A drives supplier that serves machine builders wants a planetary servo gearbox with the rack pinion already on it. The builders put it into laser-cutting gantries, portal mills and the travel axes of robots, and don't want to match motor, gearbox and pinion themselves. Plan for 1,500 a year. It's 7:1, rated for 140 N m at the output with 20.6 N m going in, and the motor runs at 3,000 rpm. An emergency stop can put double the torque through it, and nothing may slip for good. Play at the output should be 3 arcmin or less. We want 20,000 hours at rated torque, greased for life, and IP65 with the motor on.

What it has to fit: the motor has a 130 mm square flange, a 110 pilot, M8 screws on a 145 circle and a smooth 22 mm shaft, 55 to 58 long. The builder fits the motor himself with ordinary keys. The machine has a 90 mm pilot hole and eight M5 on a 109 circle, and its seat takes a 118 flange. The rack is module 2, helical, right hand, 19°31'42", 24 wide, with its pitch line 30.8 mm from the gearbox axis. Some builders will swap the pinion, so the face under it needs the 31.5 circle and 20 mm recess of ISO 9409-1. Other motor flanges will follow. Nothing may stick out past the motor's 130 square. Keep it under 185 mm from motor face to pinion end, and under 6 kg, because it rides on the gantry.

Our shop turns, mills, grinds, cuts gears, and lasers, bends and welds sheet. We have regular suppliers for castings, forgings, mouldings, extrusions, sintered parts, heat treatment, plating, coating and tooth grinding.

The designer's answer:

**1. What the rack does to the gearbox**

- At 140 N m on a 30.8 mm radius the rack pushes with 4.55 kN. Pressure angle and helix add 1.76 kN away from the rack and 1.61 kN along the axis.
- An emergency stop doubles all of this: 280 N m out, 41 N m in.
- The pinion turns at 3,000 / 7 = 429 rpm.
- Play of 3 arcmin is 0.027 mm at the rack.

**2. One stage, three planets**

- A fixed ring with six times the sun's teeth gives 7:1, so I take 15 and 90. At normal module 0.8 and 10° helix the ring's root circle is 73.7 mm, which fits between 80 mm bearing seats.
- Four planets would share the load better, but they collide. On their 21.12 mm orbit they would stand 29.9 mm apart, and each is 31.0 mm over its tips. Three stand 36.6 mm apart.
- Each sun mesh carries 20.6 N m / 3 / 6.09 mm = 1.13 kN. I estimate up to 1,250 MPa on the sun's flanks, so sun and planets are case-hardened 16MnCr5 with ground flanks. The sun's flanks are eased by 0.008 mm toward the motor to allow for its wind-up.

**3. Ring teeth cut into the housing**

- The alternative is a hardened ring pressed into an aluminium housing. It adds a fit between teeth and bearing seats. The nose wall is only (90 − 80) / 2 = 5 mm, and in aluminium it would give three times as much.
- One piece of tempered 42CrMo4 lets the seats be ground true to the teeth. The ring's flanks see far less pressure than the sun's (about 470 MPa, estimated), so they stay tempered and no quench moves them.

**4. Main bearings either side of the planets**

- Two 55 × 80 × 17 taper roller bearings stand back to back, with load centres 50 mm apart. The rack pushes 39 mm beyond the front one.
- Side by side in front of the gears, their centres would be 29 mm apart. The rack's push alone would then load the front bearing with 10.7 kN instead of 8.1 kN.
- With all forces, the front bearing carries 9.1 kN in one direction of travel and 8.4 kN in the other.
- A 50 × 80 × 20 bearing would carry more. But the planet pins run inside the seats, and a 50 mm seat leaves 25 − 21.12 − 3 = 0.9 mm outside them. The 55 mm seat leaves 3.4 mm.
- An M55 × 1 nut sets the preload with both bearings in place.

**5. Planet bearings and play**

- Each pin carries 140 N m / 3 / 21.12 mm = 2.2 kN. Taken as an evenly loaded, simply held beam over the 18.2 mm window, a 6 mm pin sees about 240 MPa.
- Eighteen loose 2.5 mm needles run directly in the planet's ground bore. A hardened bush holds needles and washers together, so the set slides into the carrier as one.
- Play at the orbit is 0.008 mm from the teeth and 0.004 mm from the needles: 0.012 / 21.12 = 0.00057 rad, or 1.95 arcmin.

**6. Taking hold of the motor**

- A flexible coupling would need a second shaft end to grip, plus its own flexible length. The 21 mm left under the length limit won't hold that. The input hub swallows the motor shaft instead, and its bearing sits round it.
- A slit collar squeezes four fingers on to the smooth shaft. With its M6 screw at 16 N m I expect 70 N m of grip, against 41 N m in a stop.
- The sun is pressed into the hub with 0.04 mm of interference, good for about 70 N m at a friction of 0.12, and cross-pinned. Its 10.7 mm neck sees 16 × 20.6 N m / (π × 10.7³) = 86 MPa.
- The helix pushes the sun with 600 N, either way. At 3,000 rpm that would leave a 35 × 55 × 10 ball bearing about 9,000 hours, by estimate. A 35 × 62 × 14 has at least 1.4 times the rating and lasts 9,000 × 1.4³ = 24,700 hours. It is held by shoulders and circlips, with picked shims to take out the float.

**7. The pinion joint**

- A 61.5 mm pitch circle at this helix means 29 teeth, left hand. The teeth are 26 mm wide for a 24 mm rack.
- A pinion cut on the carrier couldn't be swapped, so it is bolted to the ISO face and centred by a spigot.
- On bare steel, eight M6 screws of class 12.9 give 8 × 16.2 kN × 0.12 × 15.75 mm = 245 N m by friction. That covers rated torque but not a 280 N m stop. Past 245 N m, or sooner with the rack's side force added, the pinion would shift within the dowels' 0.02 mm of play, which is 0.03 mm at the rack, and stay there.
- So a diamond-coated friction shim, 0.1 mm thick, lies under the pinion. At a friction of 0.3 the screws hold 8 × 16.2 kN × 0.3 = 38.9 kN, and a stop with its side force asks 280 N m / 15.75 mm + 2 × √(4.55² + 1.76²) kN = 27.5 kN. Two 5 mm dowels place the shim and stand behind the friction.

**8. Adapter, cover and seals**

- The motor flange is a separate adapter, so another motor needs only another adapter. In aluminium it weighs about 1.2 kg. Steel would add 2.2 kg and break the mass limit.
- Its sleeve centres on the housing's own ground spigot. Eight M3 screws hold 8 × 3.5 kN × 0.12 × 43 mm = 144 N m.
- Water would pass a motor face that closes metal to metal, and the sliding fit behind the adapter's open 0.3 mm seam. One O-ring lies in the motor face and one on the housing's spigot, each squeezed by (1.5 − 1.2) / 1.5 = 20 %.
- An aluminium cover closes the gear chamber with an O-ring and a lip seal, so the grease stays in when the motor comes off.
- A plugged side hole lets a key reach the clamp screw.
- There are no cables or hoses; the motor brings its own.

**Making it, at 1,500 a year**

- Housing: turned from tempered hollow bar, with the teeth shaped in the same chucking. This needs 2.5 mm of run-out at each end of the teeth.
- Carrier and input hub: turned from tempered 42CrMo4, milled, ground on the seats.
- Sun, planets, pinion: turned, hobbed, case-hardened; the flanks are ground outside.
- Adapter and cover: turned from 6061-T6 bar. Casting tools for each motor flange make little sense at this volume.
- Planet bushes: turned from 100Cr6, hardened, ground.
- Nut and collar: turned from C45. Pin retainer and circlip shims: laser-cut.
- Bought: bearings, needles, thrust washers, pins, dowels, friction shim, seals, O-rings, circlips, screws, plug.

**Assembly and service**

1. Build each planet with its bush, needles and washers.
2. Press the front bearing on to the carrier. Slide in the planet sets, press in the pins, screw on the retainer.
3. Turn the carrier into the ring from the front. Fit the rear bearing, tighten the nut to 0.4 N m of drag and lock it.
4. Press in the output seal, slip the O-ring on to the housing's spigot and add 30 g of grease.
5. Build hub, sun and bearing into the cover, turn the sun into mesh, screw the cover down.
6. Fit collar, adapter, plug and the O-ring in the motor face, then dowels, friction shim and pinion.

The builder clamps the motor through the side hole. Each pinion swap takes a new friction shim. To change a planet, the nut comes off, the carrier leaves forward from the warmed housing, and the pins are drawn by their threads.

**Check against the brief**

- 7:1: met, 1 + 90 / 15.
- 140 N m: the joints hold by the sums above; gear endurance to be tested.
- Double torque in a stop, with nothing slipping for good: not shown at the machine flange. A stop asks 280 N m / 54.5 mm + 9.8 kN = 14.9 kN there, and eight M5 of class 12.9 hold about 8 × 12 kN × 0.12 = 11.5 kN. That face needs a friction shim too, which isn't in the model yet. On its own shim the pinion holds 38.9 kN against 27.5 kN. Clamp and sun fit hold too, and the front bearing sees 18 kN against a static rating of about 70 kN; all to be tested.
- Play of 3 arcmin: 1.95 as drawn, to be tested. It depends on ground flanks and on planets and needles matched to each ring, so every gearbox is measured.
- 20,000 hours at rated torque: missed. With C about 45 kN the front bearing lasts (45 / 9.1)^(10/3) = 206 million turns, or 8,000 hours in the worse direction, and 10,000 in the other. In that worse direction the rear bearing also takes the rack's thrust, and I estimate about 7,000 hours for it. At four fifths of the torque that doubles. The pins, the 90 mm pilot in front and the M5 screws round the rear leave no room for stronger main bearings. So a question to the buyer: can the machines take a larger flange, pilot and screw circle, or is 90 N m enough for the 20,000 hours (7,000 × (140 / 90)^(10/3) = 30,500)? The input bearing lasts 24,700 hours, by estimate. The planets' needles run at 2.2 kN and 429 × 90 / 37 = 1,044 rpm, tilted by the helix; their life has to be worked out before release.
- Greased for life: to be tested. At full load 6.47 kW × 0.03 = 194 W turns to heat, so the grease's temperature must be calculated first. The input seal rubs at 4.4 m/s on merely tempered steel; its track on the hub must be hardened.
- IP65: to be tested with a motor on. The gear chamber has its own seals, and O-rings squeezed by 20 % close the motor face and the adapter's seam.
- Motor, machine and rack interfaces, and the ISO circle and recess: met. Motor: 110 pilot, M8 on 145, 22 mm bore with room for 59.5 mm of shaft. Machine: 90 pilot, eight 5.5 mm holes on 109, 118 flange. Rack: 61.54 / 2 = 30.8 mm. ISO: 31.5 and 20 mm.
- Ordinary keys for the motor: met, 7 mm for the plug and 5 mm for the clamp screw.
- Inside the 130 square: met, 130 mm.
- Under 185 mm: met, 164 mm.
- Under 6 kg: about 5.5 kg from the drawn volumes, to be weighed.

The model that follows still has the main bearings that miss the 20,000 hours. If flange, pilot and screw circle may grow, stronger ones have to be chosen, and housing, carrier and cover drawn round them. Your answer holds up its release.

design.py (build123d, millimetres) builds the pieces and their assembly, and ends with product, the parts list, where each made piece names the folder of its shop programs. Its other words: bodies: what moves as one, the first standing still; joins: how the copies of a body hold; joints: a tree, each at 0 in the pose drawn; flexible: thin and springy; couples: gears, screws, belts and cables; order: each copy with the way it comes from, and how far; show: about six seconds of the product at work; planet: wheels on a carrier; part_of: the larger machine; yearly: how many are made in a year; spec: the ratings, loads, sizes and flows of such a product; lead: screwed in along its way; tools: tool points with their payload. Part 1 of 2:

FILE: design.py
"""Size 90 flange-output planetary servo gearbox, 7:1, with a helical rack pinion.

The motor shaft is clamped in the input hub, which carries the sun. Three planets roll in the ring
teeth of the housing and pull the carrier round; the pinion is bolted to the carrier's face.
Names that end in _Z are heights above the motor face. Each piece stands on its own z = 0.
"""

import math

from build123d import *


# ---- General
EDGE = 0.3
LEAD_IN, LONG_LEAD_IN = 0.5, 0.8
SLIP_FIT = 0.04  # comes off the clamp sleeve
PRESS_FIT = 0.04  # goes on to the sun's shank
SEAT_FIT = 0.02  # tight at the bearing rings that are pressed (m5, N6), free at the spigots of pinion and housing (g5)
CLOSE_FIT = 0.01  # tight at the planet pins (m6) and the rear cone (k5), free at the cover's spigot (h4, gauged to its bore)
PITCH = {3: 0.5, 4: 0.7, 6: 1, 8: 1.25, 14: 1.5}  # metric threads; M14 is the fine one
CLEARANCE = {3: 3.4, 5: 5.5, 6: 6.6}
COUNTERBORE = {3: 6.5, 6: 10.5}
DRILL_POINT = 140
SHOULDER_FILLET = 0.8
UNDERCUT_W, UNDERCUT_DEPTH = 1, 0.2  # run-out of the wheel at a ground shoulder

# ---- Motor adapter: flange of a 130 frame servo, pilot 110 G7, 4 x M8 on 145
SQUARE = 130
CORNER_D = 165
CORNER_Z, CORNER_FILLET, SIDE_FILLET = 40, 2.5, 1.5
NECK_D, NECK_Z, NECK_FILLET = 95, 55, 3
SEAM_Z, SEAM_GAP = 74, 0.3
MOTOR_PILOT_D, MOTOR_PILOT_DEPTH, MOTOR_PILOT_CHAMFER = 110, 15, 1
MOTOR_CIRCLE, MOTOR_THREAD, MOTOR_COUNTERSINK = 145, 8, 0.8
MOTOR_THREAD_DEPTH = 18
CAVITY_D = 100
CAVITY_Z, FLOOR_BORE = 41, 74.3
SLEEVE_BORE, SLEEVE_Z = 92, 49  # H6: the neck is a sleeve that centres the motor on the housing itself
PLUG_THREAD, PLUG_L, PLUG_KEY, PLUG_THREAD_DEPTH = 14, 8, 7, 11  # DIN 906, flush with the side
KEY_HOLE_D, KEY_HOLE_Y = PLUG_THREAD - PITCH[PLUG_THREAD], 19

# ---- Housing: size 90 machine face, pilot 90 h7, flange 118, 8 x 5.5 on 109
FLANGE_D, FLANGE_Z, FLANGE_T = 118, 90, 8
FLANGE_CIRCLE, FLANGE_HOLES, FLANGE_BOLT = 109, 8, 5
MOUNT_Z = FLANGE_Z + FLANGE_T
PILOT_D, PILOT_L = 90, 12
NOSE_D, NOSE_Z = 89.4, 122
HOUSING_Z, HOUSING_SPIGOT_D = 55, SLEEVE_BORE - SEAT_FIT
CUP_SHOULDER_D = 74.5

# ---- Planetary stage: right-hand sun, left-hand planets and ring; ratio 1 + ring / sun
MODULE, PRESSURE_ANGLE, HELIX = 0.8, 20, 10
SUN_TEETH, PLANET_TEETH, RING_TEETH, PLANETS = 15, 37, 90, 3
SHIFT = 0.4  # in modules; it goes on to the sun and comes off the planets
RATIO = 1 + RING_TEETH / SUN_TEETH
SUN_D, PLANET_D, RING_D = (MODULE * teeth / math.cos(math.radians(HELIX)) for teeth in (SUN_TEETH, PLANET_TEETH, RING_TEETH))
SUN_LEAD, RING_LEAD = (math.pi * d / math.tan(math.radians(HELIX)) for d in (SUN_D, -RING_D))
SUN_TIP_D, PLANET_TIP_D = SUN_D + 2 * MODULE * (1 + SHIFT), PLANET_D + 2 * MODULE * (1 - SHIFT)
ORBIT_R = (SUN_D + PLANET_D) / 2
RING_TIP_D, RING_ROOT_D = 70.6, 2 * ORBIT_R + PLANET_TIP_D + MODULE / 2
# The ring's gaps are shifted inward until they fit the planets on this orbit. Both angles are in radians, square to the axis.
CUT_ANGLE = math.atan(math.tan(math.radians(PRESSURE_ANGLE)) / math.cos(math.radians(HELIX)))
RUN_ANGLE = math.acos((RING_D - PLANET_D) / 2 / ORBIT_R * math.cos(CUT_ANGLE))
RING_SHIFT = -SHIFT + (math.tan(RUN_ANGLE) - RUN_ANGLE - math.tan(CUT_ANGLE) + CUT_ANGLE) * (RING_TEETH - PLANET_TEETH) / 2 / math.tan(math.radians(PRESSURE_ANGLE))
# The planets are matched to each ring, and the needles come in steps of 0.002.
THINNING, NEEDLE_PLAY = 0.004, 0.004  # 2 arcmin at the output; only one grade is drawn and made
GEAR_Z, GEAR_W = 79, 16
# Each flank of the sun is eased toward the motor by as much as it winds up, so that at rated torque it bears 1250 MPa at most.
SUN_EASING, PLANET_CROWN, RING_CROWN = 0.008, 0.001, 0.002

# ---- Planet bearings: planet, needles and washers go into the carrier as one set on their bush
PIN_D, PIN_L, PIN_THREAD, PIN_THREAD_DEPTH, PIN_FLAT = 6, 40, 4, 6, 0.15  # ISO 8735, with a thread to pull it by and an air flat
RACE_D, BUSH_BORE = 12, PIN_D + CLOSE_FIT  # the needles close round the race but for 0.3; the bush is a push fit on its pin
NEEDLE_D, NEEDLE_L, NEEDLES = 2.5, 15.8, 18
PLANET_BORE = RACE_D + 2 * NEEDLE_D + NEEDLE_PLAY
WASHER_SEAT_D, WASHER_BORE, WASHER_D, WASHER_T = 10, 10.1, 24, 1
END_FLOAT = 0.1
BUSH_L = GEAR_W + END_FLOAT + 2 * WASHER_T
RETAINER_BORE, RETAINER_D, RETAINER_T = 29, 50, 1
RETAINER_CIRCLE, RETAINER_ANGLE, RETAINER_THREAD, RETAINER_SCREW_L = 40, 180 / PLANETS, 3, 6

# ---- Bearings and seals: bore, outside, width
MAIN_BEARING, CUP_W, CUP_BORE, CONTACT_ANGLE = (55, 80, 17), 14, 69.5, 11.65
ROLLERS, ROLLER_D, ROLLER_L = 30, 5.8, 10.5
REAR_CUP_Z, FRONT_CUP_Z = 76.5, 97.5  # the shoulders either side of the ring teeth
INPUT_BEARING, INPUT_BEARING_Z = (35, 62, 14), 36
REAR_CONE_Z, FRONT_CONE_Z = REAR_CUP_Z - MAIN_BEARING[2], FRONT_CUP_Z + MAIN_BEARING[2]
INPUT_SHOULDER_Z = INPUT_BEARING_Z + INPUT_BEARING[2]
FRONT_SEAT_D, REAR_SEAT_D, INPUT_SEAT_D = MAIN_BEARING[0] + SEAT_FIT, MAIN_BEARING[0] + CLOSE_FIT, INPUT_BEARING[0] + SEAT_FIT
MAIN_BORE, INPUT_BORE = MAIN_BEARING[1] - SEAT_FIT, INPUT_BEARING[1] - SEAT_FIT
OUTPUT_SEAL = (65, 80, 7)
OUTPUT_SEAL_Z = NOSE_Z - OUTPUT_SEAL[2]
SEAL_POCKETS, SEAL_POCKET_R, SEAL_POCKET_SIZE, SEAL_POCKET_DEPTH = 14, 36.5, (2.4, 3.2), 1
INPUT_SEAL, INPUT_SEAL_Z = (28, 40, 7), 55
SEAL_OVERSIZE, LIP_GRIP = 0.2, 0.6  # of the rubber on bore and shaft
O_RING_BORE, O_RING_CORD, O_GROOVE_D, O_GROOVE_W = 76, 1.5, 77.6, 2.2  # squeezed 20 %
O_LEAD_IN_D, O_LEAD_IN_L = 80.9, 0.6
# Two more of the same cord keep water out: one on the housing's spigot, under the adapter's sleeve, and one in the motor face.
SLEEVE_RING_BORE, SLEEVE_GROOVE_D, SLEEVE_GROOVE_Z = 88, 89.6, 69
MOTOR_RING_BORE, MOTOR_GROOVE_D, O_GROOVE_DEPTH = 115, 116, 1.2  # it grips the groove's inner wall, and stands 0.3 proud until the motor is on
SHAFT_GROOVE_D, SHAFT_GROOVE_W, SHAFT_CLIP_T = 33, 1.6, 1.5  # DIN 471 35
BORE_GROOVE_D, BORE_GROOVE_W, BORE_CLIP_T = 65, 2.15, 2  # DIN 472 62
SHAFT_SHIM, BORE_SHIM, SHIM_T = (35.1, 42), (55, 61.8), 0.5  # bore, outside

# ---- Carrier: output face with the 31.5 circle and the 20 H7 recess of ISO 9409-1
OUTPUT_Z, BOSS_D = 128, 50
OUTPUT_CIRCLE, OUTPUT_SCREWS, OUTPUT_THREAD = 31.5, 8, 6
OUTPUT_THREAD_DEPTH = 12
RECESS_D, RECESS_DEPTH = 20, 6
DOWELS, DOWEL_D, DOWEL_L, DOWEL_CIRCLE, DOWEL_DEPTH = 2, 5, 14, 41, 8  # ISO 8734
DOWEL_ANGLE = 180 / OUTPUT_SCREWS
CARRIER_Z, CAGE_D = 53, 54
REAR_RECESS_D, PIN_Z, PIN_HOLE_DEPTH = 50.5, 65.5, PIN_L + 0.6
HUB_ROOM_D, HUB_ROOM_Z, SUN_ROOM_D, SUN_ROOM_Z = 28, 72, 16, 100
WINDOW_W, WINDOW_CORNER = 33, 3
WINDOW_H, WINDOW_Z = BUSH_L + END_FLOAT, GEAR_Z + GEAR_W / 2
CAGE_Z, CAGE_END_Z = WINDOW_Z - WINDOW_H / 2, WINDOW_Z + WINDOW_H / 2

# ---- Preload nut M55 x 1: it pushes the rear cone along its seat, and is set with both bearings in place
NUT_THREAD, NUT_PITCH, NUT_D, NUT_NOSE_D = MAIN_BEARING[0], 1, 65, 63
NUT_RELIEF_D, NUT_RELIEF_W, NUT_TRAVEL = 53.6, 2, 1.3
NUT_H = REAR_CONE_Z - CARRIER_Z
NOTCHES, NOTCH_D, NOTCH_R, NOTCH_DEPTH, NOTCH_ANGLE = 4, 6, 33, 4, 45
LOCKS, LOCK_THREAD, LOCK_L, LOCK_KEY = 2, 3, 4, 1.5
LOCK_H, LOCK_TILT = 4.2, 20  # where the screws meet the thread; they lean back, so that a straight key passes the housing's rim

# ---- Rear cover
COVER_Z, COVER_BOSS_D, COVER_D, COVER_END_Z = 30.5, 74, 91.6, INPUT_SEAL_Z + INPUT_SEAL[2]
COVER_SPIGOT_D = MAIN_BORE - CLOSE_FIT
NUT_ROOM_D, NUT_ROOM_Z, ROLLER_ROOM_D, ROLLER_ROOM_Z, SEAL_BOSS_D = 68, 52.2, 77.4, 59, 49
SHOULDER_BORE, CLIP_ROOM_D, CLIP_ROOM_Z, WEB_BORE, WEB_Z = 55, 45.5, 50.6, 37, 53
SCREW_CIRCLE, SCREW_THREAD, SCREW_THREAD_DEPTH = 86, 3, 7.5  # both sets of screws go into the housing
COVER_SCREWS, COVER_SCREW_L, HEAD_HOLE_D = 4, 12, 5.8  # their heads stand in holes of the adapter and clock it
ADAPTER_SCREWS, ADAPTER_SCREW_L, ADAPTER_SCREW_Z = 8, 16, 44.5
ADAPTER_SCREW_ANGLE = 180 / ADAPTER_SCREWS

# ---- Input hub and clamp: motor shaft 22 x 58
HUB_Z, SHAFT_D, CLAMP_D = 18.5, 22, 25
SHAFT_BORE = SHAFT_D + 0.03  # F7, for a k6 or h6 shaft
SLOT_W = 3
SLOT_L, SHAFT_END_Z = 15.5, 59.5
HUB_STEP_D, HUB_FLANGE_D, HUB_FLANGE_Z = 27, 40, 34.5
TRACK_Z, TRACK_END_Z, HUB_NOSE_D, HUB_NOSE_Z, HUB_END_Z = 54.5, 61.2, 26, 63, 71
SUN_SHANK_D, SUN_Z, SUN_STOP_D = 13, 60.5, 10
SUN_NECK_D, SUN_NECK_Z, SUN_NECK_FILLET = 10.7, 74, 10
SUN_FACE_Z, SUN_NOSE_Z, SUN_END_Z = GEAR_Z - EDGE, 96.8, 98.8  # the nose finds the way between the planets
SUN_GAP_Z = SUN_FACE_Z - SHOULDER_FILLET
CROSS_PIN_D, CROSS_PIN_L, CROSS_PIN_Z = 4, 24, 65.5
COLLAR_D = 45
COLLAR_H, SLIT_W = 14, 2
COLLAR_RELIEF_D, COLLAR_RELIEF_L = 25.4, 3  # leaves the fingers free to bend at their roots
RELIEF_W, RELIEF_R = 3, 16
CLAMP_THREAD, CLAMP_SCREW_L, CLAMP_OFFSET, CLAMP_SEAT, CLAMP_H = 6, 16, 17, 7, 6.2
CLAMP_Z = HUB_Z + CLAMP_H
RUN_OUT_D, RUN_OUT_X = 8, -8.5  # a spot face where the thread leaves the rim
# The dog of an ISO 4028 set screw keeps the slack collar on the hub; it is too short to reach the motor shaft.
KEEPER_THREAD, KEEPER_L, KEEPER_KEY, KEEPER_DOG = 4, 6, 2, (2.5, 1)
KEEPER_HOLE_D, KEEPER_ANGLE, KEEPER_TIP_R = 2.8, 40, 11.6
BALANCE_D, BALANCE_DEPTH, BALANCE_R, BALANCE_ANGLES = 6, 11, 17.5, (230, 294)  # make up for the slit and the screws

# ---- Pinion: mates with a right-hand rack of module 2, 19 deg 31 min 42 s
PINION_MODULE, PINION_TEETH, PINION_HELIX = 2, 29, -19.5283
PINION_W, PINION_L, PINION_BORE, TIP_CHAMFER = 26, 36, 15, 0.7
PINION_THINNING = 0.05
PINION_PITCH_D = PINION_MODULE * PINION_TEETH / math.cos(math.radians(PINION_HELIX))
PINION_TIP_D = PINION_PITCH_D + 2 * PINION_MODULE
FRICTION_SHIM, FRICTION_T = (RECESS_D + 2 * LEAD_IN, BOSS_D - 2 * EDGE), 0.1  # bore, outside
PINION_FACE_Z = OUTPUT_Z + FRICTION_T
TOP_Z = PINION_FACE_Z + PINION_L
SPIGOT_D, SPIGOT_L = RECESS_D - SEAT_FIT, 5
PINION_Z = PINION_FACE_Z - SPIGOT_L
PINION_SCREW_L, PINION_SCREW_Z = 30, 148
DOWEL_BORE, DOWEL_BORE_DEPTH = DOWEL_D + 0.02, 7  # F7, so that the pinion draws off

# ---- Pose
OUTPUT_ANGLE, SUN_ANGLE = 195, 177  # the sun's is that of a tooth gap at the planets' lower faces
INPUT_ANGLE = SUN_ANGLE - 360 * (GEAR_Z - SUN_GAP_Z) / SUN_LEAD
COLLAR_ANGLE = INPUT_ANGLE + KEEPER_ANGLE

UP, DOWN = (0, 0, 1), (0, 0, -1)
ON_FLOOR = (Align.CENTER, Align.CENTER, Align.MIN)


def outline(base, *corners):
    """A turned outline as (diameter, height over base). A corner is (diameter, height), with its chamfer as a third size."""
    points = []
    for k, (d, z, *chamfer_size) in enumerate(corners):
        if not chamfer_size:
            points.append((d, z - base))
            continue
        for other in (corners[k - 1], corners[k + 1]):
            share = chamfer_size[0] / math.hypot((other[0] - d) / 2, other[1] - z)
            points.append((d + (other[0] - d) * share, z + (other[1] - z) * share - base))
    return points


def half_section(points, fillets=None):
    """The sketch to revolve. fillets: a radius for each corner (diameter, height) that is rounded."""
    with BuildSketch(Plane.XZ) as section:
        with BuildLine():
            Polyline([(d / 2, z) for d, z in points], close=True)
        make_face()
        for (d, z), radius in (fillets or {}).items():
            fillet(section.vertices().sort_by_distance((d / 2, z, 0))[0], radius)
    return section.sketch


def polar(r, angle):
    return r * math.cos(math.radians(angle)), r * math.sin(math.radians(angle))


def drill_depth(thread, depth):
    """Depth of the tap drill's full diameter under a blind thread."""
    return depth + 2 * PITCH[thread]


def tapped_hole(thread, depth, countersink=EDGE):
    """The room of a blind thread that goes down from z = 0: countersink, thread, tap drill and its point."""
    core, bottom = thread - PITCH[thread], drill_depth(thread, depth)
    point = core / 2 / math.tan(math.radians(DRILL_POINT / 2))
    with BuildPart() as hole:
        revolve(half_section([(0, 0), (thread + 2 * countersink, 0), (thread, -countersink), (thread, -depth), (core, -depth), (core, -bottom),
                              (0, -bottom - point)]), Axis.Z)
    return hole.part


def half_tooth(module, teeth, r, helix, shift):
    """Half the angle that an outer involute tooth spans at radius r, square to the axis."""
    slant, flank = math.cos(math.radians(helix)), math.tan(math.radians(PRESSURE_ANGLE))
    pressure = math.atan(flank / slant)
    roll = math.acos(min(1, module * teeth / 2 / slant * math.cos(pressure) / r))
    return math.degrees((math.pi / 2 + 2 * shift * flank) / teeth + math.tan(pressure) - pressure - math.tan(roll) + roll)


def gap_section(flank, root_r):
    """A tooth gap about +x, from the points of one flank, which begin at the round root."""
    other = [(x, -y) for x, y in flank]
    with BuildSketch() as gap:
        with BuildLine():
            Spline(other)
            Line(other[-1], flank[-1])
            Spline(flank[::-1])
            ThreePointArc(flank[0], (root_r, 0), other[0])
        make_face()
    return gap.sketch


def twisted(section_at, pitch_d, helix, width):
    """Carries a tooth gap along its helix from z = 0 to width, and a little past both ends."""
    twist = math.degrees(math.tan(math.radians(helix)) / (pitch_d / 2))
    steps = 2 + int(abs(twist) * width / 10)
    heights = [-EDGE + (width + 2 * EDGE) * k / steps for k in range(steps + 1)]
    sections = [section_at(z).moved(Location((0, 0, z), (0, 0, twist * z))) for z in heights]
    with BuildPart() as gap:
        loft(sections)
    return gap.part


def tooth_gap(module, teeth, thinning, helix, width, shift=0, easing=lambda z: 0):
    """One gap of an outer gear, from its round root to beyond the tips. At z = 0 it lies on +x. easing: what comes off each flank at a height."""
    pitch_r = module * teeth / 2 / math.cos(math.radians(helix))
    radii = [pitch_r + module * (shift - 1 + 2.2 * k / 5) for k in range(6)]

    def section_at(z):
        play = math.degrees((thinning / 2 + easing(z)) / pitch_r)
        flank = [polar(r, 180 / teeth - half_tooth(module, teeth, r, helix, shift) + play) for r in radii]
        return gap_section(flank, pitch_r + module * (shift - 1.25))

    return twisted(section_at, 2 * pitch_r, helix, width)


def crowned(crown, z):
    """What comes off each flank of planet or ring at this height in its teeth."""
    return crown * (2 * z / GEAR_W - 1) ** 2


def ring_flank(easing=0):
    """The involute of one gap of the ring gear, from the round root to inside the tips."""
    start, end = RING_ROOT_D / 2 - MODULE / 4, RING_TIP_D / 2 - 0.1
    radii = [start + (end - start) * k / 4 for k in range(5)]
    return [polar(r, half_tooth(MODULE, RING_TEETH, r, HELIX, RING_SHIFT) + math.degrees((THINNING + 2 * easing) / RING_D)) for r in radii]


def ring_gap():
    """One gap of the ring gear. At z = 0 it lies on +x."""
    return twisted(lambda z: gap_section(ring_flank(crowned(RING_CROWN, z)), RING_ROOT_D / 2), RING_D, -HELIX, GEAR_W)


def planet_window():
    """The room of one planet in the cage, open toward +x. Its round floor leaves the legs between the windows their depth."""
    with BuildPart() as window:
        with BuildSketch():
            SlotCenterPoint((ORBIT_R + CAGE_D / 4, 0), (ORBIT_R, 0), WINDOW_W)
        extrude(amount=WINDOW_H)
        fillet(window.edges().filter_by(Axis.Z, reverse=True), WINDOW_CORNER)
    return window.part


# ---- Half sections of the turned pieces: from the motor end up the outside, then down the inside
ADAPTER_SECTION = outline(
    0,
    (MOTOR_PILOT_D + 2 * MOTOR_PILOT_CHAMFER, 0), (CORNER_D, 0), (CORNER_D, CORNER_Z), (NECK_D, NECK_Z), (NECK_D, SEAM_Z - SEAM_GAP, EDGE),
    (SLEEVE_BORE, SEAM_Z - SEAM_GAP, LEAD_IN), (SLEEVE_BORE, SLEEVE_Z), (FLOOR_BORE, SLEEVE_Z, EDGE),
    (FLOOR_BORE, CAVITY_Z, EDGE), (CAVITY_D, CAVITY_Z), (CAVITY_D, MOTOR_PILOT_DEPTH, LEAD_IN),
    (MOTOR_PILOT_D, MOTOR_PILOT_DEPTH), (MOTOR_PILOT_D, MOTOR_PILOT_CHAMFER))
ADAPTER_FILLETS = {(CORNER_D, CORNER_Z): CORNER_FILLET, (NECK_D, NECK_Z): NECK_FILLET, (MOTOR_PILOT_D, MOTOR_PILOT_DEPTH): SHOULDER_FILLET}

HOUSING_SECTION = outline(
    HOUSING_Z,
    (O_LEAD_IN_D, HOUSING_Z), (HOUSING_SPIGOT_D, HOUSING_Z, LEAD_IN), (HOUSING_SPIGOT_D, SEAM_Z), (NECK_D, SEAM_Z, EDGE),
    (NECK_D, FLANGE_Z), (FLANGE_D, FLANGE_Z, EDGE), (FLANGE_D, MOUNT_Z, LEAD_IN), (PILOT_D, MOUNT_Z),
    (PILOT_D, MOUNT_Z + PILOT_L - (PILOT_D - NOSE_D) / 2), (NOSE_D, MOUNT_Z + PILOT_L), (NOSE_D, NOSE_Z, LEAD_IN),
    (MAIN_BORE, NOSE_Z, LEAD_IN), (MAIN_BORE, FRONT_CUP_Z), (CUP_SHOULDER_D, FRONT_CUP_Z), (CUP_SHOULDER_D, GEAR_Z + GEAR_W),
    (RING_TIP_D, GEAR_Z + GEAR_W, LEAD_IN), (RING_TIP_D, GEAR_Z, LEAD_IN), (CUP_SHOULDER_D, GEAR_Z),
    (CUP_SHOULDER_D, REAR_CUP_Z), (MAIN_BORE, REAR_CUP_Z), (MAIN_BORE, HOUSING_Z + O_LEAD_IN_L))
HOUSING_FILLETS = {(NECK_D, FLANGE_Z - HOUSING_Z): SHOULDER_FILLET}

CARRIER_SECTION = outline(
    CARRIER_Z,
    (REAR_RECESS_D + 2 * EDGE, CARRIER_Z), (NUT_THREAD, CARRIER_Z, LONG_LEAD_IN), (NUT_THREAD, REAR_CONE_Z),
    (REAR_SEAT_D, REAR_CONE_Z), (REAR_SEAT_D, CAGE_Z - LEAD_IN), (CAGE_D, CAGE_Z), (CAGE_D, CAGE_END_Z), (FRONT_SEAT_D, CAGE_END_Z + LEAD_IN),
    (FRONT_SEAT_D, FRONT_CONE_Z), (OUTPUT_SEAL[0], FRONT_CONE_Z, EDGE), (OUTPUT_SEAL[0], NOSE_Z, LEAD_IN),
    (BOSS_D, NOSE_Z), (BOSS_D, OUTPUT_Z, EDGE), (RECESS_D, OUTPUT_Z, LEAD_IN), (RECESS_D, OUTPUT_Z - RECESS_DEPTH),
    (0, OUTPUT_Z - RECESS_DEPTH), (0, SUN_ROOM_Z), (SUN_ROOM_D, SUN_ROOM_Z), (SUN_ROOM_D, HUB_ROOM_Z, LONG_LEAD_IN),
    (HUB_ROOM_D, HUB_ROOM_Z), (HUB_ROOM_D, PIN_Z, EDGE), (REAR_RECESS_D, PIN_Z), (REAR_RECESS_D, CARRIER_Z + EDGE))
CARRIER_FILLETS = {(BOSS_D, NOSE_Z - CARRIER_Z): SHOULDER_FILLET}

COVER_SECTION = outline(
    COVER_Z,
    (INPUT_BORE + 2 * LEAD_IN, COVER_Z), (COVER_BOSS_D, COVER_Z, LEAD_IN), (COVER_BOSS_D, SLEEVE_Z),
    (COVER_D, SLEEVE_Z, LEAD_IN), (COVER_D, HOUSING_Z, EDGE), (COVER_SPIGOT_D, HOUSING_Z), (COVER_SPIGOT_D, COVER_END_Z, EDGE),
    (INPUT_SEAL[1], COVER_END_Z, LEAD_IN), (INPUT_SEAL[1], INPUT_SEAL_Z), (WEB_BORE, INPUT_SEAL_Z), (WEB_BORE, WEB_Z),
    (CLIP_ROOM_D, WEB_Z), (CLIP_ROOM_D, CLIP_ROOM_Z), (SHOULDER_BORE, CLIP_ROOM_Z), (SHOULDER_BORE, INPUT_SHOULDER_Z),
    (INPUT_BORE, INPUT_SHOULDER_Z), (INPUT_BORE, COVER_Z + LEAD_IN))

HUB_SECTION = outline(
    HUB_Z,
    (SHAFT_BORE + 2 * LEAD_IN, HUB_Z), (CLAMP_D - SLIP_FIT, HUB_Z, EDGE), (CLAMP_D - SLIP_FIT, HUB_Z + COLLAR_H), (HUB_STEP_D, HUB_Z + COLLAR_H),
    (HUB_STEP_D, HUB_FLANGE_Z), (HUB_FLANGE_D, HUB_FLANGE_Z, EDGE), (HUB_FLANGE_D, INPUT_BEARING_Z), (INPUT_SEAT_D, INPUT_BEARING_Z),
    (INPUT_SEAT_D, TRACK_Z, LEAD_IN), (INPUT_SEAL[0], TRACK_Z), (INPUT_SEAL[0], TRACK_END_Z), (HUB_NOSE_D, HUB_NOSE_Z),
    (HUB_NOSE_D, HUB_END_Z, LEAD_IN), (SUN_SHANK_D, HUB_END_Z, EDGE), (SUN_SHANK_D, SUN_Z), (SUN_STOP_D, SUN_Z),
    (SUN_STOP_D, SHAFT_END_Z), (SHAFT_BORE, SHAFT_END_Z), (SHAFT_BORE, HUB_Z + LEAD_IN))

SUN_SECTION = outline(
    SUN_Z,
    (0, SUN_Z), (SUN_SHANK_D + PRESS_FIT, SUN_Z, LEAD_IN), (SUN_SHANK_D + PRESS_FIT, HUB_END_Z), (SUN_NECK_D, SUN_NECK_Z),
    (SUN_NECK_D, SUN_FACE_Z), (SUN_TIP_D, SUN_FACE_Z), (SUN_TIP_D, GEAR_Z + GEAR_W), (SUN_NECK_D, SUN_NOSE_Z),
    (SUN_NECK_D, SUN_END_Z, LONG_LEAD_IN), (0, SUN_END_Z))
SUN_FILLETS = {(SUN_NECK_D, SUN_NECK_Z - SUN_Z): SUN_NECK_FILLET, (SUN_NECK_D, SUN_FACE_Z - SUN_Z): SHOULDER_FILLET}

PLANET_SECTION = outline(
    0,
    (PLANET_BORE + 2 * EDGE, 0), (PLANET_TIP_D, 0, LEAD_IN), (PLANET_TIP_D, GEAR_W, LEAD_IN), (PLANET_BORE, GEAR_W, EDGE), (PLANET_BORE, EDGE))

BUSH_SECTION = outline(
    0,
    (BUSH_BORE + 2 * LEAD_IN, 0), (WASHER_SEAT_D, 0, EDGE), (WASHER_SEAT_D, WASHER_T), (RACE_D, WASHER_T, EDGE), (RACE_D, BUSH_L - WASHER_T, EDGE),
    (WASHER_SEAT_D, BUSH_L - WASHER_T), (WASHER_SEAT_D, BUSH_L, EDGE), (BUSH_BORE, BUSH_L, LEAD_IN), (BUSH_BORE, LEAD_IN))

NUT_SECTION = outline(
    0,
    (NUT_THREAD + 2 * EDGE, 0), (NUT_D, 0, EDGE), (NUT_D, NUT_H - LEAD_IN, EDGE), (NUT_NOSE_D, NUT_H - LEAD_IN), (NUT_NOSE_D, NUT_H),
    (NUT_THREAD, NUT_H, EDGE), (NUT_THREAD, EDGE))

COLLAR_SECTION = outline(
    0,
    (CLAMP_D + 2 * EDGE, 0), (COLLAR_D, 0, EDGE), (COLLAR_D, COLLAR_H, EDGE), (COLLAR_RELIEF_D, COLLAR_H, EDGE),
    (COLLAR_RELIEF_D, COLLAR_H - COLLAR_RELIEF_L + LEAD_IN), (CLAMP_D, COLLAR_H - COLLAR_RELIEF_L), (CLAMP_D, EDGE))

PINION_SECTION = outline(
    PINION_Z,
    (PINION_BORE + 2 * EDGE, PINION_Z), (SPIGOT_D, PINION_Z, LEAD_IN), (SPIGOT_D, PINION_FACE_Z), (BOSS_D, PINION_FACE_Z, EDGE),
    (BOSS_D, TOP_Z - PINION_W), (PINION_TIP_D, TOP_Z - PINION_W, TIP_CHAMFER), (PINION_TIP_D, TOP_Z, TIP_CHAMFER),
    (PINION_BORE, TOP_Z, LEAD_IN), (PINION_BORE, PINION_Z + EDGE))
PINION_FILLETS = {(BOSS_D, TOP_Z - PINION_W - PINION_Z): SHOULDER_FILLET}

# ---- Turned grooves: diameter of the floor, diameter that they are cut in, height in the piece, width
NUT_RELIEF = (NUT_RELIEF_D, NUT_THREAD, NUT_H + NUT_TRAVEL - NUT_RELIEF_W, NUT_RELIEF_W)
O_RING_GROOVE = (O_GROOVE_D, COVER_SPIGOT_D, HOUSING_Z - COVER_Z, O_GROOVE_W)
SLEEVE_GROOVE = (SLEEVE_GROOVE_D, HOUSING_SPIGOT_D, SLEEVE_GROOVE_Z - HOUSING_Z, O_GROOVE_W)
# The circlip grooves are placed by their loaded flanks; a shim under each clip takes up the rest, so that the sun's thrust finds no float.
BORE_CLIP_Z, SHAFT_CLIP_Z = INPUT_BEARING_Z - SHIM_T - BORE_CLIP_T, INPUT_SHOULDER_Z + SHIM_T
BORE_GROOVE = (BORE_GROOVE_D, INPUT_BORE, BORE_CLIP_Z - COVER_Z, BORE_GROOVE_W)
SHAFT_GROOVE = (SHAFT_GROOVE_D, INPUT_BEARING[0], SHAFT_CLIP_Z + SHAFT_CLIP_T - SHAFT_GROOVE_W - HUB_Z, SHAFT_GROOVE_W)


def undercut(d, shoulder, seat_side, inside=False):
    """The groove at a ground shoulder; seat_side is 1 if the seat lies above it, -1 if below."""
    return d + 2 * UNDERCUT_DEPTH * (1 if inside else -1), d, shoulder + min(0, seat_side * UNDERCUT_W), UNDERCUT_W


PILOT_UNDERCUT = undercut(PILOT_D, MOUNT_Z - HOUSING_Z, 1)
SLEEVE_UNDERCUT = undercut(HOUSING_SPIGOT_D, SEAM_Z - HOUSING_Z, -1)
FRONT_BORE_UNDERCUT = undercut(MAIN_BORE, FRONT_CUP_Z - HOUSING_Z, 1, inside=True)
REAR_BORE_UNDERCUT = undercut(MAIN_BORE, REAR_CUP_Z - HOUSING_Z, -1, inside=True)
FRONT_SEAT_UNDERCUT = undercut(FRONT_SEAT_D, FRONT_CONE_Z - CARRIER_Z, -1)
INPUT_SEAT_UNDERCUT = undercut(INPUT_SEAT_D, INPUT_BEARING_Z - HUB_Z, 1)
SPIGOT_UNDERCUT = undercut(SPIGOT_D, PINION_FACE_Z - PINION_Z, -1)


def groove_section(floor_d, mouth_d, z, width):
    beyond = mouth_d + math.copysign(1, mouth_d - floor_d)
    return half_section([(floor_d, z), (beyond, z), (beyond, z + width), (floor_d, z + width)])


def from_below(z=0):
    """A face at height z that looks toward the motor."""
    return Plane((0, 0, z), x_dir=(1, 0, 0), z_dir=(0, 0, -1))


def lock_axis(k):
    """Where a lock screw meets the thread, in the nut; z points out along the screw."""
    return Rot(0, 0, k * 360 / LOCKS) * Pos(NUT_THREAD / 2, 0, LOCK_H) * Rot(0, 90 + LOCK_TILT, 0)


# ---- Made pieces
def make_adapter():
    """Motor flange and neck in one piece. The side hole takes the key for the clamp screw."""
    motor_thread = tapped_hole(MOTOR_THREAD, MOTOR_THREAD_DEPTH, MOTOR_COUNTERSINK)
    plug_thread = tapped_hole(PLUG_THREAD, PLUG_THREAD_DEPTH)
    with BuildPart() as adapter:
        revolve(half_section(ADAPTER_SECTION, ADAPTER_FILLETS), Axis.Z)
        Box(SQUARE, SQUARE, SEAM_Z, align=ON_FLOOR, mode=Mode.INTERSECT)
        sides = adapter.faces().filter_by(Plane.XZ) + adapter.faces().filter_by(Plane.YZ)
        fillet([edge for side in sides for edge in side.edges() if edge.center().Z > 1], SIDE_FILLET)
        chamfer(adapter.faces().sort_by(Axis.Z)[0].outer_wire().edges(), EDGE)
        groove_end_d = MOTOR_GROOVE_D + 2 * O_GROOVE_W
        revolve(half_section([(MOTOR_GROOVE_D, -1), (groove_end_d, -1), (groove_end_d, O_GROOVE_DEPTH), (MOTOR_GROOVE_D, O_GROOVE_DEPTH)]),
                Axis.Z, mode=Mode.SUBTRACT)
        with Locations(from_below()), PolarLocations(MOTOR_CIRCLE / 2, 4, 45):
            add(motor_thread, mode=Mode.SUBTRACT)
        with Locations(from_below(CAVITY_Z)):
            with PolarLocations(SCREW_CIRCLE / 2, ADAPTER_SCREWS, ADAPTER_SCREW_ANGLE):
                CounterBoreHole(CLEARANCE[SCREW_THREAD] / 2, COUNTERBORE[SCREW_THREAD] / 2, ADAPTER_SCREW_Z - CAVITY_Z, SLEEVE_Z - CAVITY_Z)
            with PolarLocations(SCREW_CIRCLE / 2, COVER_SCREWS):
                Hole(HEAD_HOLE_D / 2, SLEEVE_Z - CAVITY_Z)
        with BuildSketch(Plane.YZ), Locations((KEY_HOLE_Y, CLAMP_Z)):
            Circle(KEY_HOLE_D / 2)
        extrude(amount=SQUARE / 2, mode=Mode.SUBTRACT)
        with Locations(Plane.YZ.offset(SQUARE / 2)), Locations((KEY_HOLE_Y, CLAMP_Z)):
            add(plug_thread, mode=Mode.SUBTRACT)
    return adapter.part


def make_housing():
    """Flange, pilot, ring gear and both main bearing seats in one piece. The seats run on to take the output seal and the cover."""
    gap = ring_gap()
    rear_thread = tapped_hole(SCREW_THREAD, SCREW_THREAD_DEPTH)
    with BuildPart() as housing:
        revolve(half_section(HOUSING_SECTION, HOUSING_FILLETS), Axis.Z)
        for groove in (PILOT_UNDERCUT, SLEEVE_UNDERCUT, SLEEVE_GROOVE, FRONT_BORE_UNDERCUT, REAR_BORE_UNDERCUT):
            revolve(groove_section(*groove), Axis.Z, mode=Mode.SUBTRACT)
        for face in (Plane.XY.offset(MOUNT_Z - HOUSING_Z), from_below(FLANGE_Z - HOUSING_Z)):
            with Locations(face), PolarLocations(FLANGE_CIRCLE / 2, FLANGE_HOLES):
                CounterSinkHole(CLEARANCE[FLANGE_BOLT] / 2, CLEARANCE[FLANGE_BOLT] / 2 + EDGE, FLANGE_T / 2, 90)
        for count, angle in ((COVER_SCREWS, 0), (ADAPTER_SCREWS, ADAPTER_SCREW_ANGLE)):
            with Locations(from_below()), PolarLocations(SCREW_CIRCLE / 2, count, angle):
                add(rear_thread, mode=Mode.SUBTRACT)
        with Locations((0, 0, GEAR_Z - HOUSING_Z)), PolarLocations(0, RING_TEETH):
            add(gap, mode=Mode.SUBTRACT)
    return housing.part


def make_carrier():
    """Output flange and planet cage in one piece, with a bearing seat either side of the windows."""
    output_thread = tapped_hole(OUTPUT_THREAD, OUTPUT_THREAD_DEPTH)
    retainer_thread = tapped_hole(RETAINER_THREAD, RETAINER_SCREW_L)
    window = planet_window()
    with BuildPart() as carrier:
        revolve(half_section(CARRIER_SECTION, CARRIER_FILLETS), Axis.Z)
        for groove in (NUT_RELIEF, FRONT_SEAT_UNDERCUT):
            revolve(groove_section(*groove), Axis.Z, mode=Mode.SUBTRACT)
        with Locations((0, 0, CAGE_Z - CARRIER_Z)), PolarLocations(0, PLANETS):
            add(window, mode=Mode.SUBTRACT)
        with Locations(from_below(PIN_Z - CARRIER_Z)):
            with PolarLocations(ORBIT_R, PLANETS):
                CounterSinkHole(PIN_D / 2, PIN_D / 2 + EDGE, PIN_HOLE_DEPTH, 90)
            with PolarLocations(RETAINER_CIRCLE / 2, PLANETS, RETAINER_ANGLE):
                add(retainer_thread, mode=Mode.SUBTRACT)
        with Locations((0, 0, OUTPUT_Z - CARRIER_Z)):
            with PolarLocations(OUTPUT_CIRCLE / 2, OUTPUT_SCREWS):
                add(output_thread, mode=Mode.SUBTRACT)
            with PolarLocations(DOWEL_CIRCLE / 2, DOWELS, DOWEL_ANGLE):
                CounterSinkHole(DOWEL_D / 2, DOWEL_D / 2 + EDGE, DOWEL_DEPTH, 90)
    return carrier.part


def make_pinion():
    """Left-hand helical rack pinion with its hub. On the friction shim its screws hold through a 280 N m stop."""
    gap = tooth_gap(PINION_MODULE, PINION_TEETH, PINION_THINNING, PINION_HELIX, PINION_W)
    with BuildPart() as pinion:
        revolve(half_section(PINION_SECTION, PINION_FILLETS), Axis.Z)
        revolve(groove_section(*SPIGOT_UNDERCUT), Axis.Z, mode=Mode.SUBTRACT)
        with Locations((0, 0, TOP_Z - PINION_W - PINION_Z)), PolarLocations(0, PINION_TEETH):
            add(gap, mode=Mode.SUBTRACT)
        with Locations((0, 0, TOP_Z - PINION_Z)), PolarLocations(OUTPUT_CIRCLE / 2, OUTPUT_SCREWS):
            CounterSinkHole(COUNTERBORE[OUTPUT_THREAD] / 2, COUNTERBORE[OUTPUT_THREAD] / 2 + EDGE, TOP_Z - PINION_SCREW_Z, 90)
            Hole(CLEARANCE[OUTPUT_THREAD] / 2, PINION_L)
        with Locations(from_below(SPIGOT_L)), PolarLocations(DOWEL_CIRCLE / 2, DOWELS, -DOWEL_ANGLE):
            CounterSinkHole(DOWEL_BORE / 2, DOWEL_BORE / 2 + EDGE, DOWEL_BORE_DEPTH, 90)
    return pinion.part


def make_planet():
    """Its ground bore is the needles' outer race."""
    gap = tooth_gap(MODULE, PLANET_TEETH, THINNING, -HELIX, GEAR_W, -SHIFT, lambda z: crowned(PLANET_CROWN, z))
    with BuildPart() as planet:
        revolve(half_section(PLANET_SECTION), Axis.Z)
        with PolarLocations(0, PLANET_TEETH):
            add(gap, mode=Mode.SUBTRACT)
    return planet.part


def make_sun():
    """Cut on its own shank; the rounded neck lets hob and wheel run out, and is case-hardened with the teeth."""
    free_end = GEAR_Z + GEAR_W - SUN_GAP_Z
    gap = tooth_gap(MODULE, SUN_TEETH, THINNING, HELIX, SUN_NOSE_Z - SUN_GAP_Z, SHIFT, lambda z: SUN_EASING * ((free_end - z) / GEAR_W) ** 2)
    with BuildPart() as sun:
        revolve(half_section(SUN_SECTION, SUN_FILLETS), Axis.Z)
        with Locations((0, 0, SUN_GAP_Z - SUN_Z)), PolarLocations(0, SUN_TEETH):
            add(gap, mode=Mode.SUBTRACT)
        with Locations(Plane.YZ), Locations((0, CROSS_PIN_Z - SUN_Z)):
            Hole(CROSS_PIN_D / 2)
    return sun.part


def make_planet_bush():
    """The needles' inner race. It keeps them in the planet and centres both washers; the pin goes through it and touches neither."""
    with BuildPart() as bush:
        revolve(half_section(BUSH_SECTION), Axis.Z)
    return bush.part


def make_pin_retainer():
    """Lies over the ends of the three planet pins."""
    with BuildPart() as retainer:
        with BuildSketch():
            Circle(RETAINER_D / 2)
            Circle(RETAINER_BORE / 2, mode=Mode.SUBTRACT)
            with PolarLocations(RETAINER_CIRCLE / 2, PLANETS, RETAINER_ANGLE):
                Circle(CLEARANCE[RETAINER_THREAD] / 2, mode=Mode.SUBTRACT)
        extrude(amount=RETAINER_T)
    return retainer.part


def make_preload_nut():
    """Notched for a pin socket, and locked by two set screws."""
    with BuildPart() as nut:
        revolve(half_section(NUT_SECTION), Axis.Z)
        with Locations(from_below()), PolarLocations(NOTCH_R, NOTCHES, NOTCH_ANGLE):
            Hole(NOTCH_D / 2, NOTCH_DEPTH)
        with Locations(*(lock_axis(k) for k in range(LOCKS))):
            Hole(LOCK_THREAD / 2, NUT_D - NUT_THREAD)
    return nut.part


def make_shim(bore, outside):
    """Picked to fill the gap under its circlip. Of the set from 0.45 to 0.75, in steps of 0.01, only one is drawn"""
    with BuildPart() as shim:
        with BuildSketch():
            Circle(outside / 2)
            Circle(bore / 2, mode=Mode.SUBTRACT)
        extrude(amount=SHIM_T)
    return shim.part


def make_shaft_shim():
    return make_shim(*SHAFT_SHIM)


def make_bore_shim():
    return make_shim(*BORE_SHIM)


def make_rear_cover():
    """Shuts the gear chamber, and carries the input bearing and its seal. It is centred in the bore of the rear main bearing."""
    with BuildPart() as cover:
        revolve(half_section(COVER_SECTION), Axis.Z)
        for groove in (O_RING_GROOVE, BORE_GROOVE):
            revolve(groove_section(*groove), Axis.Z, mode=Mode.SUBTRACT)
        for d, floor in ((NUT_ROOM_D, NUT_ROOM_Z), (ROLLER_ROOM_D, ROLLER_ROOM_Z)):
            with BuildSketch(Plane.XY.offset(floor - COVER_Z)):
                Circle(d / 2)
                Circle(SEAL_BOSS_D / 2, mode=Mode.SUBTRACT)
            extrude(amount=COVER_END_Z - floor, mode=Mode.SUBTRACT)
        for count, angle in ((COVER_SCREWS, 0), (ADAPTER_SCREWS, ADAPTER_SCREW_ANGLE)):
            with PolarLocations(SCREW_CIRCLE / 2, count, angle):
                Hole(CLEARANCE[SCREW_THREAD] / 2)
    return cover.part


def make_input_hub():
    """Four fingers grip the motor shaft; the sun is pressed and pinned into the other end."""
    with BuildPart() as hub:
        revolve(half_section(HUB_SECTION), Axis.Z)
        for groove in (SHAFT_GROOVE, INPUT_SEAT_UNDERCUT):
            revolve(groove_section(*groove), Axis.Z, mode=Mode.SUBTRACT)
        with PolarLocations(0, 2, angular_range=180):
            Box(HUB_FLANGE_D, SLOT_W, SLOT_L, align=ON_FLOOR, mode=Mode.SUBTRACT)
        with Locations(Plane.YZ), Locations((0, CROSS_PIN_Z - HUB_Z)):
            Hole(CROSS_PIN_D / 2)
        with BuildSketch(Plane.YZ.rotated((0, 0, KEEPER_ANGLE))), Locations((0, CLAMP_H)):
            Circle(KEEPER_HOLE_D / 2)
        extrude(amount=CLAMP_D, mode=Mode.SUBTRACT)
    return hub.part


def make_clamp_collar():
    """Slit on +y, with a relief opposite that lets it close. With the screw at 16 N m it holds 70 N m on the motor shaft."""
    with BuildPart() as collar:
        revolve(half_section(COLLAR_SECTION), Axis.Z)
        with BuildSketch():
            Rectangle(SLIT_W, COLLAR_D, align=(Align.CENTER, Align.MIN))
            SlotCenterPoint((0, -RELIEF_R / 2), (0, -RELIEF_R), RELIEF_W)
        extrude(amount=COLLAR_H, mode=Mode.SUBTRACT)
        for d, start, length in ((CLAMP_THREAD, 0, -COLLAR_D), (RUN_OUT_D, RUN_OUT_X, -COLLAR_D),
                                 (CLEARANCE[CLAMP_THREAD], 0, COLLAR_D), (COUNTERBORE[CLAMP_THREAD], CLAMP_SEAT, COLLAR_D)):
            with BuildSketch(Plane.YZ.offset(start)), Locations((CLAMP_OFFSET, CLAMP_H)):
                Circle(d / 2)
            extrude(amount=length, mode=Mode.SUBTRACT)
        with BuildSketch(Plane.YZ), Locations((0, CLAMP_H)):
            Circle(KEEPER_THREAD / 2)
        extrude(amount=COLLAR_D, mode=Mode.SUBTRACT)
        with Locations(*((*polar(BALANCE_R, angle), COLLAR_H) for angle in BALANCE_ANGLES)):
            Hole(BALANCE_D / 2, BALANCE_DEPTH)
    return collar.part


# ---- Bought pieces
def make_cup():
    """Outer ring of a taper roller bearing; its thick face is at z = 0."""
    mouth = CUP_BORE + 2 * CUP_W * math.tan(math.radians(CONTACT_ANGLE))
    with BuildPart() as cup:
        revolve(half_section(outline(0, (CUP_BORE, 0), (MAIN_BEARING[1], 0, LONG_LEAD_IN), (MAIN_BEARING[1], CUP_W, EDGE), (mouth, CUP_W))), Axis.Z)
    return cup.part


def make_cone():
    """Inner ring with the rollers and their cage; its thin face is at z = 0. Races and rollers taper to one point on the axis."""
    bore, _, width = MAIN_BEARING
    apex = CUP_BORE / 2 / math.tan(math.radians(CONTACT_ANGLE))
    middle = (apex + CUP_W / 2) / math.cos(math.radians(CONTACT_ANGLE))
    taper, small, large = ROLLER_D / 2 / middle, middle - ROLLER_L / 2, middle + ROLLER_L / 2
    roller_axis = Pos(0, 0, -apex) * Rot(0, CONTACT_ANGLE - math.degrees(taper), 0)

    def beside_roller(*points):
        return [(2 * p.X, p.Z) for p in ((roller_axis * Pos(across, 0, along)).position for across, along in points)]

    race = beside_roller((-2, small - 0.1), (0.1 - small * taper, small - 0.1), (0.1 - large * taper, large + 0.1), (0, large + 0.1))
    cage = beside_roller((0.7, small - 1.5), (1.7, small - 1.5), (1.7, large + 1.5), (0.7, large + 1.5))
    with BuildPart() as cone:
        revolve(half_section(outline(0, (race[0][0], 0), *race, (race[-1][0], width), (bore, width, LONG_LEAD_IN), (bore, 0, EDGE), (bore + 1, 0))), Axis.Z)
        with PolarLocations(0, ROLLERS), Locations(roller_axis * Pos(0, 0, middle)):
            Cone(small * taper - 0.03, large * taper - 0.03, ROLLER_L, rotation=(0, 0, 90))
        revolve(half_section(cage), Axis.Z)
    return cone.part


def bearing_sizes(bore, outside, width):
    """Diameters of the ball circle, the balls, the inner ring's land and the outer ring's land."""
    radial = (outside - bore) / 2
    return (bore + outside) / 2, 0.55 * radial, bore + 0.64 * radial, outside - 0.64 * radial


def make_inner_ring(bore, outside, width):
    """The inner ring with the balls and their cage."""
    circle, ball, land, _ = bearing_sizes(bore, outside, width)
    with BuildPart() as ring:
        revolve(half_section(outline(0, (land, 0), (land, width), (bore, width, EDGE), (bore, 0, EDGE), (land - 1, 0))), Axis.Z)
        with Locations((0, 0, width / 2)), PolarLocations(circle / 2, int(2 * circle / ball)):
            Sphere(ball / 2, rotation=(0, 0, 90))
        cage = [(circle + across, width / 2 + up) for across, up in ((-0.6, -1), (0.6, -1), (0.6, 1), (-0.6, 1))]
        revolve(half_section(cage), Axis.Z)
    return ring.part

def make_outer_ring(bore, outside, width):
    """The outer ring with both seals."""
    circle, ball, inner_land, land = bearing_sizes(bore, outside, width)
    with BuildPart() as ring:
        revolve(half_section(outline(0, (land, 0), (outside, 0, EDGE), (outside, width, EDGE), (land, width))), Axis.Z)
        with Locations((0, 0, width / 2)):
            Torus(circle / 2, ball / 2 + 0.03, mode=Mode.SUBTRACT)
        for z in (0.4, width - 1.4):
            revolve(half_section([(inner_land + 0.1, z), (land, z), (land, z + 1), (inner_land + 0.1, z + 1)]), Axis.Z)
    return ring.part


def make_lip_seal(bore, outside, width, pockets=0):
    """Rotary shaft seal with a dust lip; its open side, toward the grease, is at z = 0. Rim and lip are drawn free."""
    back, rim, lip = width - 2.2, outside + SEAL_OVERSIZE, bore - LIP_GRIP
    with BuildPart() as seal:
        revolve(half_section(outline(
            0, (outside - 3, 0), (rim, 0, LEAD_IN), (rim, width, LEAD_IN), (outside - 4, width), (outside - 4, width - EDGE),
            (bore + 5.4, width - EDGE), (bore + 5.4, width), (bore + 3.6, width), (bore + 3, width - 1), (bore, width - 0.7),
            (bore, width - 1.2), (bore + 2, back), (bore + 2, 4), (lip, 2.6), (lip, 2), (bore + 1.6, 0.8), (bore + 4.4, 0.8),
            (bore + 4.4, back), (outside - 3, back))), Axis.Z)
        if pockets:
            with BuildSketch(Plane.XY.offset(width)), PolarLocations(SEAL_POCKET_R, pockets):
                Rectangle(*SEAL_POCKET_SIZE)
            extrude(amount=-SEAL_POCKET_DEPTH, mode=Mode.SUBTRACT)
    return seal.part


def make_circlip(groove_d, band, thickness, lug):
    """band and lug: radial widths from the groove's floor, outward on a shaft and inward (negative) in a bore."""
    lug_r = groove_d / 2 + 0.6 * lug
    gap = 1.2 * abs(lug) if lug < 0 else 2
    with BuildPart() as clip:
        with BuildSketch():
            Circle(groove_d / 2 + max(band, 0))
            Circle(groove_d / 2 + min(band, 0), mode=Mode.SUBTRACT)
            eyes = Locations(*(polar(lug_r, side * math.degrees((gap / 2 + 0.45 * abs(lug)) / lug_r)) for side in (1, -1)))
            with eyes:
                Circle(0.4 * abs(lug))
                Circle(1.25, mode=Mode.SUBTRACT)
            Rectangle(groove_d, gap, align=(Align.MIN, Align.CENTER), mode=Mode.SUBTRACT)
        extrude(amount=thickness)
    return clip.part


def make_o_ring(inside=O_GROOVE_D):
    """Stretched on to the floor or the inner wall of its groove; the cord is drawn free."""
    with BuildPart() as ring:
        Torus((inside + O_RING_CORD) / 2, O_RING_CORD / 2)
    return ring.part


def make_friction_shim():
    """Steel foil coated with nickel and diamond; the screws press its grains into carrier and pinion."""
    with BuildPart() as shim:
        with BuildSketch():
            Circle(FRICTION_SHIM[1] / 2)
            Circle(FRICTION_SHIM[0] / 2, mode=Mode.SUBTRACT)
            with PolarLocations(OUTPUT_CIRCLE / 2, OUTPUT_SCREWS):
                Circle(CLEARANCE[OUTPUT_THREAD] / 2, mode=Mode.SUBTRACT)
            with PolarLocations(DOWEL_CIRCLE / 2, DOWELS, DOWEL_ANGLE):
                Circle(DOWEL_D / 2 + EDGE, mode=Mode.SUBTRACT)
        extrude(amount=FRICTION_T)
    return shim.part


def make_needle():
    with BuildPart() as needle:
        Cylinder(NEEDLE_D / 2, NEEDLE_L, align=ON_FLOOR)
        chamfer(needle.edges().filter_by(GeomType.CIRCLE), 0.2)
    return needle.part


def make_spring_pin():
    """ISO 8752, as it sits in its hole."""
    d, bore = CROSS_PIN_D + SEAT_FIT, 0.6 * CROSS_PIN_D
    with BuildPart() as pin:
        revolve(half_section(outline(0, (bore, 0), (d, 0, EDGE), (d, CROSS_PIN_L, EDGE), (bore, CROSS_PIN_L))), Axis.Z)
        Box(d, EDGE, CROSS_PIN_L, align=(Align.MIN, Align.CENTER, Align.MIN), mode=Mode.SUBTRACT)
    return pin.part


def make_planet_pin():
    """ISO 8735: the thread is at z = 0, the air flat on +x."""
    d, thread = PIN_D + CLOSE_FIT, tapped_hole(PIN_THREAD, PIN_THREAD_DEPTH, EDGE / 2)
    with BuildPart() as pin:
        revolve(half_section(outline(0, (0, 0), (d, 0, EDGE), (d, PIN_L, LONG_LEAD_IN), (0, PIN_L))), Axis.Z)
        with Locations(from_below()):
            add(thread, mode=Mode.SUBTRACT)
        split(bisect_by=Plane.YZ.offset(d / 2 - PIN_FLAT), keep=Keep.BOTTOM)
    return pin.part


def make_dowel():
    with BuildPart() as dowel:
        Cylinder(DOWEL_D / 2, DOWEL_L, align=ON_FLOOR)
        chamfer(dowel.edges().filter_by(GeomType.CIRCLE), LEAD_IN)
    return dowel.part


def make_thrust_washer():
    with BuildPart() as washer:
        Cylinder(WASHER_D / 2, WASHER_T, align=ON_FLOOR)
        Hole(WASHER_BORE / 2)
    return washer.part


def make_cap_screw(d, length):
    """ISO 4762: the head stands on z = 0."""
    head, key = {3: (5.5, 2.5), 6: (10, 5)}[d]
    with BuildPart() as screw:
        revolve(half_section(outline(0, (0, -length), (d, -length, 0.6), (d, 0), (head, 0), (head, d, d / 12), (0, d))), Axis.Z)
        with BuildSketch(Plane.XY.offset(d)):
            RegularPolygon(key / 2, 6, major_radius=False)
        extrude(amount=-0.55 * d, mode=Mode.SUBTRACT)
    return screw.part


def make_button_screw(d, length):
    """ISO 7380: the head stands on z = 0."""
    head, height, key = {3: (5.7, 1.65, 2)}[d]
    with BuildPart() as screw:
        section = outline(0, (0, -length), (d, -length, 0.6), (d, 0), (head, 0), (head, height), (0, height))
        revolve(half_section(section, {(head, height): 0.8 * height}), Axis.Z)
        with BuildSketch(Plane.XY.offset(height)):
            RegularPolygon(key / 2, 6, major_radius=False)
        extrude(amount=-0.35 * d, mode=Mode.SUBTRACT)
    return screw.part


def make_headless_screw(d, length, key, dog=None):
    """A set screw or screw plug with a hexagon socket: its top is at z = 0. dog: diameter and length of a dog point."""
    tip = [(dog[0], -length), (dog[0], dog[1] - length), (d, dog[1] - length, PITCH[d] / 2)] if dog else [(d, -length, PITCH[d] / 2)]
    with BuildPart() as screw:
        revolve(half_section(outline(0, (0, -length), *tip, (d, 0, PITCH[d] / 2), (0, 0))), Axis.Z)
        with BuildSketch():
            RegularPolygon(key / 2, 6, major_radius=False)
        extrude(amount=-min(length / 2, 0.6 * d), mode=Mode.SUBTRACT)
    return screw.part


# ---- Places
def ring_of(count, circle, z, angle=0):
    return [Rot(0, 0, angle + k * 360 / count) * Pos(circle / 2, 0, z) for k in range(count)]


def copies(piece, first, last=None):
    return [f"{piece}-{k}" for k in range(first, (last or first) + 1)]


def on_orbit(k, z):
    return [*polar(ORBIT_R, OUTPUT_ANGLE + k * 360 / PLANETS), z]


if __name__ == "__main__":
    flip, along_x = Rot(180, 0, 0), Rot(0, 90, 0)
    output_side, input_side, collar_side = Rot(0, 0, OUTPUT_ANGLE), Rot(0, 0, INPUT_ANGLE), Rot(0, 0, COLLAR_ANGLE)
    stations = ring_of(PLANETS, 2 * ORBIT_R, 0, OUTPUT_ANGLE)
    in_mesh = Rot(0, 0, 180 - OUTPUT_ANGLE * RING_TEETH / PLANET_TEETH)
    needle_places = ring_of(NEEDLES, PLANET_BORE - NEEDLE_D - NEEDLE_PLAY / 2, GEAR_Z + (GEAR_W - NEEDLE_L) / 2)
    bush_z = WINDOW_Z - BUSH_L / 2
    lock_top = Pos(0, 0, LOCK_L + (LOCK_THREAD - PITCH[LOCK_THREAD]) / 2 * math.tan(math.radians(LOCK_TILT)))
    planet, planet_bush, planet_pin, thrust_washer = make_planet(), make_planet_bush(), make_planet_pin(), make_thrust_washer()
    needle, dowel, cup, cone = make_needle(), make_dowel(), make_cup(), make_cone()
    pinion_screw = make_cap_screw(OUTPUT_THREAD, PINION_SCREW_L)
    cover_screw = make_cap_screw(SCREW_THREAD, COVER_SCREW_L)
    adapter_screw = make_cap_screw(SCREW_THREAD, ADAPTER_SCREW_L)
    retainer_screw = make_button_screw(RETAINER_THREAD, RETAINER_SCREW_L)
    lock_screw = make_headless_screw(LOCK_THREAD, LOCK_L, LOCK_KEY)

    assembly = Compound(children=[
        Pos(0, 0, HOUSING_Z) * make_housing(),  # Housing-1
        Pos(0, 0, 0) * make_adapter(),  # Motor adapter-1
        Pos(0, 0, COVER_Z) * make_rear_cover(),  # Rear cover-1
        *[place * flip * cover_screw for place in ring_of(COVER_SCREWS, SCREW_CIRCLE, SLEEVE_Z)],  # Cover screw
        *[place * flip * adapter_screw for place in ring_of(ADAPTER_SCREWS, SCREW_CIRCLE, ADAPTER_SCREW_Z, ADAPTER_SCREW_ANGLE)],  # Adapter screw
        Pos(SQUARE / 2, KEY_HOLE_Y, CLAMP_Z) * along_x * make_headless_screw(PLUG_THREAD, PLUG_L, PLUG_KEY),  # Access plug-1
        Pos(0, 0, HOUSING_Z + O_GROOVE_W / 2) * make_o_ring(),  # O-ring-1
        Pos(0, 0, SLEEVE_GROOVE_Z + O_GROOVE_W / 2) * make_o_ring(SLEEVE_GROOVE_D),  # Sleeve O-ring-1
        Pos(0, 0, O_GROOVE_DEPTH - O_RING_CORD / 2) * make_o_ring(MOTOR_GROOVE_D - SEAL_OVERSIZE),  # Motor O-ring-1
        Pos(0, 0, OUTPUT_SEAL_Z) * make_lip_seal(*OUTPUT_SEAL, SEAL_POCKETS),  # Output seal-1
        Pos(0, 0, COVER_END_Z) * flip * make_lip_seal(*INPUT_SEAL),  # Input seal-1
        Pos(0, 0, FRONT_CUP_Z) * cup,  # Front bearing outer ring-1
